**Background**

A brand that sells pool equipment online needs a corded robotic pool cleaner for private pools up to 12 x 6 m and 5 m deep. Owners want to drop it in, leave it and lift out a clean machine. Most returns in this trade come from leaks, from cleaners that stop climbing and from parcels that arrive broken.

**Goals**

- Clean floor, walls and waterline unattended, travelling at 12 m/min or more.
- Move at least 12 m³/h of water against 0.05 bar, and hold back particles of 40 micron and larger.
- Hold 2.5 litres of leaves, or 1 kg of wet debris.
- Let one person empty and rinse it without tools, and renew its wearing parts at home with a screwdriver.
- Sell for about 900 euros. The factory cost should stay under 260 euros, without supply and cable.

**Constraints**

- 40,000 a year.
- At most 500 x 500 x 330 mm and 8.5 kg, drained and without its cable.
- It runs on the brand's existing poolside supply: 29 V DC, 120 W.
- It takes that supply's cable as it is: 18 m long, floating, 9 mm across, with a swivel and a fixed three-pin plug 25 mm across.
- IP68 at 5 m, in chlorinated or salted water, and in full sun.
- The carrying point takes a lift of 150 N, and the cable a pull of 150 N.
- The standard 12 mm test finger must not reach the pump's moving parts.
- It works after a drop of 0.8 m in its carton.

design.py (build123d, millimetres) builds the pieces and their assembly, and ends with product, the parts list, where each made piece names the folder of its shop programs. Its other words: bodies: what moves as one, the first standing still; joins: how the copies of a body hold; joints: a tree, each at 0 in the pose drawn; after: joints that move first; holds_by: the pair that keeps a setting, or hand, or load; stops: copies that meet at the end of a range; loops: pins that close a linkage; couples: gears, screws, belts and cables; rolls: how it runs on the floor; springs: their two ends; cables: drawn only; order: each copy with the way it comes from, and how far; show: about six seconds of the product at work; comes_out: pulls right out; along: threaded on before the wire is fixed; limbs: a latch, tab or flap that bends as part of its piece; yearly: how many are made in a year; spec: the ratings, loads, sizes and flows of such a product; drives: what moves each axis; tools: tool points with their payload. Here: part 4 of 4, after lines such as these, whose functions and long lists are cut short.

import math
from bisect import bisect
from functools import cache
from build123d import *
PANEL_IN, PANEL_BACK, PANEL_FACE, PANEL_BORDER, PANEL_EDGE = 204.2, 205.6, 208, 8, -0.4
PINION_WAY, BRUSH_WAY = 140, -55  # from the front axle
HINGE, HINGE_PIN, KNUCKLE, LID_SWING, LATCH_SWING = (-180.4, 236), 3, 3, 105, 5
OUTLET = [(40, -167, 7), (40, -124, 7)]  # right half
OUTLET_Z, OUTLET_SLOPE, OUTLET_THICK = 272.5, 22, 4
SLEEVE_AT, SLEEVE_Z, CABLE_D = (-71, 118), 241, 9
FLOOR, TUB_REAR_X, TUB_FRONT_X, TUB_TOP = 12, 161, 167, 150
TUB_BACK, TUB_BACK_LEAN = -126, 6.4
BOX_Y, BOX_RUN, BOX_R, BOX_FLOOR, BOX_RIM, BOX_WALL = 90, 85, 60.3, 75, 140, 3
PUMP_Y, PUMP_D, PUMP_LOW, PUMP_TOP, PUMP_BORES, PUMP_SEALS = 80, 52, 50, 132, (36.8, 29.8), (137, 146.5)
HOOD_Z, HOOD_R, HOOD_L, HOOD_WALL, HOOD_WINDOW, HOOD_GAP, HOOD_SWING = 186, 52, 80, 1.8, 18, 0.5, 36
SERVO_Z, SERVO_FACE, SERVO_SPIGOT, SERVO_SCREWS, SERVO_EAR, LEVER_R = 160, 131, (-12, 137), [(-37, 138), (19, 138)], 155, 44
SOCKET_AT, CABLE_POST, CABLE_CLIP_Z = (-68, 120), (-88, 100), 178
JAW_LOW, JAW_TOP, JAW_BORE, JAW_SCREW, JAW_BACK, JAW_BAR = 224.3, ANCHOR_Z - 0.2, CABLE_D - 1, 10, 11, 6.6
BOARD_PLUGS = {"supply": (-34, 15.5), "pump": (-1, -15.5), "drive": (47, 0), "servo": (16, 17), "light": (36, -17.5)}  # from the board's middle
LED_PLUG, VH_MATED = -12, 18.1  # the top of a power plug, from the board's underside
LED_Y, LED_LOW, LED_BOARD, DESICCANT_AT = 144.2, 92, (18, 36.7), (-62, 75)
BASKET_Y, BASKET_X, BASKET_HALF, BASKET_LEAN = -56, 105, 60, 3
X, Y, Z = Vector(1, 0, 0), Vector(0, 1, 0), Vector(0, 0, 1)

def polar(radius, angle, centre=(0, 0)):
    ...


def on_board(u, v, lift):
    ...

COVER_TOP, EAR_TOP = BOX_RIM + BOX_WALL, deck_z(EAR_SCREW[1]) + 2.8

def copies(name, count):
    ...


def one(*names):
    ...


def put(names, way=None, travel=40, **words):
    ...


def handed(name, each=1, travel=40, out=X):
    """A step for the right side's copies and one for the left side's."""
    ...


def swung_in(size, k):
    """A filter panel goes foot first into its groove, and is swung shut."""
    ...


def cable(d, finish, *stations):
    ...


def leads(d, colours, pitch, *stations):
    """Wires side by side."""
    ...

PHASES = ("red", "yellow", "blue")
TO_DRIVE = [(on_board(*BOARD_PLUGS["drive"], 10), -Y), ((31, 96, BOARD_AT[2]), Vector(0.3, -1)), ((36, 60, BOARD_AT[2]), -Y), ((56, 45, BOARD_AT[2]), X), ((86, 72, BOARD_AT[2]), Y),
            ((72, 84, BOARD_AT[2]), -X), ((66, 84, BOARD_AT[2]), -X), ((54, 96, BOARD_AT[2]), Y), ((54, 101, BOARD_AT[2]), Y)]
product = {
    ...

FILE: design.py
    # 29 V, 4.1 A from the poolside supply, whose key is the stop: floating cable, plug, socket, J1 and a 5 A fuse on the main board.
    #   Pump motor, 3.2 A rated and 5.1 A peak in its phases: bridge U5, which trips at 5.4 A, shunt R16, J2. It is timed by the back voltage of the open phase.
    #   Drive motor, 0.8 A rated and 1.6 A peak: bridge U6, whose comparator trips at 1.6 A, shunt R18, J3, which also takes its Hall sensors.
    #   The peaks come at low speed, where a bridge draws less than its phases carry. The controller reads both shunts and both bridges' fault lines,
    #   slows the pump to hold the sum to 3.8 A, and stops on a jam, on overheating, or when the pump's current falls in air.
    # 12 V, 0.03 A from U7: the gates of U5.
    # 5 V, 0.6 A from U1: servo and its feedback on J4, LED board on J5 through Q1, Hall sensors.
    # 3.3 V, 0.05 A from U2: controller U3, gyroscope and tilt sensor U4.
    "cables": [
        # only the first stretch of the 18 m, without its swivel, its float and the supply
        cable(CABLE_D, "#1f7fd6 plastic", ((*SOCKET_AT, COVER_TOP + 31), Z), ((*SLEEVE_AT, JAW_LOW - 4), Z), ((*SLEEVE_AT, SLEEVE_Z + 30), Z), ((SLEEVE_AT[0], 152, 312), Y),
              ((SLEEVE_AT[0], 222, 200), Vector(0, 0.25, -1)), ((SLEEVE_AT[0], 245, 40), -Z), ((SLEEVE_AT[0] + 40, 245, CABLE_D / 2), X), ((SLEEVE_AT[0] + 150, 245, CABLE_D / 2), X)),
        *leads(1.8, ("white", "black", "red"), X * 3.96, ((*SOCKET_AT, COVER_TOP - 12), -Z), ((SOCKET_AT[0], 111, 125), -Y), ((SOCKET_AT[0] + 3, 85, 127), -Y), ((SOCKET_AT[0] + 6, 77, 119), -Z),
               ((SOCKET_AT[0] + 6, 85, 112), Y), (on_board(*BOARD_PLUGS["supply"], VH_MATED), Y)),
        *(cable(1.8, colour + " rubber", (on_board(*BOARD_PLUGS["pump"], VH_MATED) + X * 3.96 * k, -Y), ((-48 + 3.96 * k, 84, 93), Vector(0, -1, 0.3)), ((-48 + 3.96 * k, 70, 102 - 3 * k), Z),
                ((-36, PUMP_Y - 2, 114 - 3 * k), X), ((-PUMP_D / 2, PUMP_Y - 2, 114 - 3 * k), X)) for k, colour in enumerate(PHASES, -1)),
        # the leads of the drive motor and the LED board are long enough to be plugged in with the cover held 120 over the box
        *leads(1.4, PHASES, Z * 2.5, *((Vector(point) - Z * 6.25, way) for point, way in TO_DRIVE)),
        cable(3, "grey rubber", *((Vector(point) + Z * 3.75, way) for point, way in TO_DRIVE)),
        *leads(1.2, ("white", "yellow", "black", "red"), X * 2, ((*SERVO_SPIGOT, BOX_RIM + 0.5), -Z), ((SERVO_SPIGOT[0], 130, 133.5), -Y), ((SERVO_SPIGOT[0], 116, 133.5), -Y),
               ((SERVO_SPIGOT[0], 109, 127), -Z), (on_board(*BOARD_PLUGS["servo"], 7.6), Y)),
        *leads(1.2, ("red", "black"), X * 2, (on_board(*BOARD_PLUGS["light"], 7.6), -Y), ((26, 103, 84), Vector(1, -1)), ((36, 70, 84), -Y), ((48, 56, 84), Vector(1, -0.5)), ((66, 66, 86), Y),
               ((42, 92, 88), Vector(-1, 1)), ((33, 118, 88), Y), ((16, 135, 93), Vector(-1, 0.1)), ((4, 131, 98), Vector(-1, 0.3)), ((0, LED_Y - 6, LED_LOW + LED_BOARD[1] / 2 + LED_PLUG), Y))],

    "order": [
        put("Chassis"),
        put(copies("Suction strip", 10), -Z), put("Drain flap", -Y.rotate(Axis.X, TUB_BACK_LEAN), 90),
        *handed("Bypass valve"), *handed("Bypass cover"), *handed("Bypass screw", 2),
        put("Rear weight", Z, 120), put(copies("Weight screw", 2), Z, 120), put(copies("Filter spring", 4), Z, 220),
        {"group": "motor unit", "steps": [
            put("Motor box"), put("LED board", Z, 70), put("Desiccant", Z, 90),
            {"group": "drive", "steps": [put(one("Drive motor", "Drive shaft")), put("Drive seal", -X, 110), put("Pinion", X), put("Pinion screw", X)]},
            put("@drive", X, 130), put("Drive fork", Z, 90),
            {"group": "cover", "steps": [
                put("Box cover"), put("Socket seal", Z), put("Cable socket", Z, 60), put("Socket nut", -Z),
                put("Board holder", -Z), put(copies("Board holder screw", 2), -Z, 60), put("Main board", path=[[0, -8, 0], [0, 0, -90]]), put(copies("Board screw", 4), -Y, 12),
                {"group": "pump", "steps": [put(one("Pump motor", "Pump shaft")), put("Lower pump seal", Z, 60), put("Upper pump seal", Z, 60)]},
                put("@pump", -Z, 90), put("Pump retainer", -Y, 70), put("Retainer screw", Z),
                put("Impeller", Z), put("Impeller screw", Z), put("Impeller tube", Z, 60), put(copies("Tube screw", 4), Z, 70),
                put("Jet hood", Z, 70), *handed("Hood spacer", 1, 20, Y), *handed("Hood screw", 1, 20, Y),
                {"group": "servo", "steps": [put(one("Servo", "Servo shaft")), put("Servo seal", -Z, 20), put("Servo lever", -Y, 20), put("Lever screw", -Y, 20)]},
                put("@servo", path=[[0, 0, 8], [0, 10, 0], [0, 0, 100]]), put(copies("Servo screw", 2), Z, 90), put("Cover seal", -Z, 110)]},
            # socket, pump and servo are plugged in on the open cover; drive motor and LED board while it is held over the box
            put("@cover", Z, 120), *handed("Rim clip", 2, 20, Y),
            put("Duct floor", -Y, 130), put(copies("Duct floor screw", 2), Z), put("Duct", Z, 70), put(copies("Duct screw", 4), Z, 70), put("Cable clip", Z, 70), put("Clip screw", Z, 70)]},
        put("@motor unit", path=[[-32, 0, 0], [0, 0, 200]]), put(copies("Box screw", 4), -Z, 70),
        {"group": "upper body", "steps": [
            put("Casing"), put("Right grille", X), put("Left grille", -X), put("Lens", Y),
            put("Top lid", Z), put(copies("Top lid screw", 2), Z, 70), put("Handle", Z, 70), put(copies("Handle screw", 4), -Z, 160),
            put("Float housing", -Z, 160), put(copies("Float screw", 2), -Z, 160), put("Float", -Z, 160)]},
        # the cable's plug is passed down through the top lid, and the upper body then slides down along the cable
        put("Cable plug", path=[[0, 0, 10], [0, 30, 0], [0, 0, 90]]), put("Clip bar", Y), put(copies("Bar screw", 2), Y),
        put("@upper body", Z, 200), put(copies("Casing screw", 4), -Z, 220), put("Cable sleeve", path=[[0, 0, 6], [0, 0, 6]]),
        {"group": "rear roller", "steps": [
            put("Rear tube"), put("Rear brush", in_place="wound"), *handed("Climbing ring", 1, 60), *handed("Rear adaptor")]},
        put("@rear roller", -Z, 100), *handed("Rear bearing", 1, 50), *handed("Rear wheel"), *handed("Rear wheel screw"),
        {"group": "active brush", "steps": [
            put("Brush tube"), put("Active brush", in_place="wound"), put("Gear adaptor", X), put("Idle adaptor", -X), *handed("Brush bushing"), put("Right holder", X), put("Left holder", -X)]},
        put("@active brush", (0, *polar(1, BRUSH_WAY)), 110), *handed("Holder screw", 2), put("Brush gear", X), put("Brush gear screw", X),
        *handed("Wheel bushing"), *handed("Front wheel"), *handed("Wheel disc"), *handed("Front wheel screw"),
        *(put([c], in_place="wound") for c in copies("Track", 2)), *handed("Side panel", 1, 60),  # a track is stretched and wound on as the wheels are turned
        {"group": "basket", "steps": [
            put("Lower frame"), put(copies("Pillar", 2), Z), put(copies("Mirrored pillar", 2), Z), put(copies("Lower basket screw", 4), -Z),
            put("Upper frame", Z), put(copies("Upper basket screw", 4), Z),
            # cloths and mesh are laid in the moulds of their frames, not put in afterwards
            *(step for size in ("Wide", "Narrow") for k in (1, 2) for step in (
                {"group": f"{size} {k}", "steps": [put([f"{size} cloth-{k}"]), put([f"{size} panel-{k}"], Z)]}, swung_in(size, k))),
            put(copies("Handle spring", 2), Z),
            put("Basket handle", Z), *handed("Handle catch", 1, 20, Y),
            {"group": "door", "steps": [put("Basket door"), put("Inlet valve", Z)]}, put("@door", -Z, 110),
            {"group": "inner basket", "steps": [put("Coarse mesh"), put("Inner basket", Z)]}, put("@inner basket", Z, 220)]},
        put("@basket", Z, 280),
        {"group": "lid", "steps": [put("Filter lid"), put("Latch", -Z, 70), put(copies("Latch screw", 2), -Z, 70), put("Lid plate", -Z, 70), put(copies("Plate screw", 4), -Z)]},
        put("@lid", path=[[0, -2.2, 0], [0, 0, 110]]), *handed("Hinge pin", 1, 100)],

    "show": [{"move": {"right wheel": 200, "impeller": 1440}, "seconds": 1.6, "steady": True},
             {"move": {"hood": HOOD_SWING, "right wheel": 100, "impeller": 2160}, "seconds": 0.8},
             {"move": {"hood": -HOOD_SWING, "right wheel": 0, "impeller": 2880}, "seconds": 0.8},
             {"move": {"hood": 0, "latch": LATCH_SWING}, "seconds": 0.3},
             {"move": {"lid": LID_SWING}, "seconds": 1},
             {"move": {"bail": 90, "latch": 0}, "seconds": 0.5},
             {"move": {"basket": 200}, "seconds": 1}],
    "spec": {"grams": 7500, "size": [2 * PANEL_FACE, 450, 291], "volts": 29, "watts": 120, "ip": 68,
             "flows": [{"of": "water", "bar": 0.05, "in": [0, BASKET_Y, FLOOR + 4], "out": [0, OUTLET[1][1] + 8, OUTLET_Z - 6]}],
             "loads": [{"on": "Handle-1", "newtons": 150, "way": [0, 0, 1], "at": [0, 148, 280]},
                       {"on": "Cable clip-1", "newtons": 150, "way": [0, 0, 1], "at": [*SLEEVE_AT, JAW_LOW]}]},
}
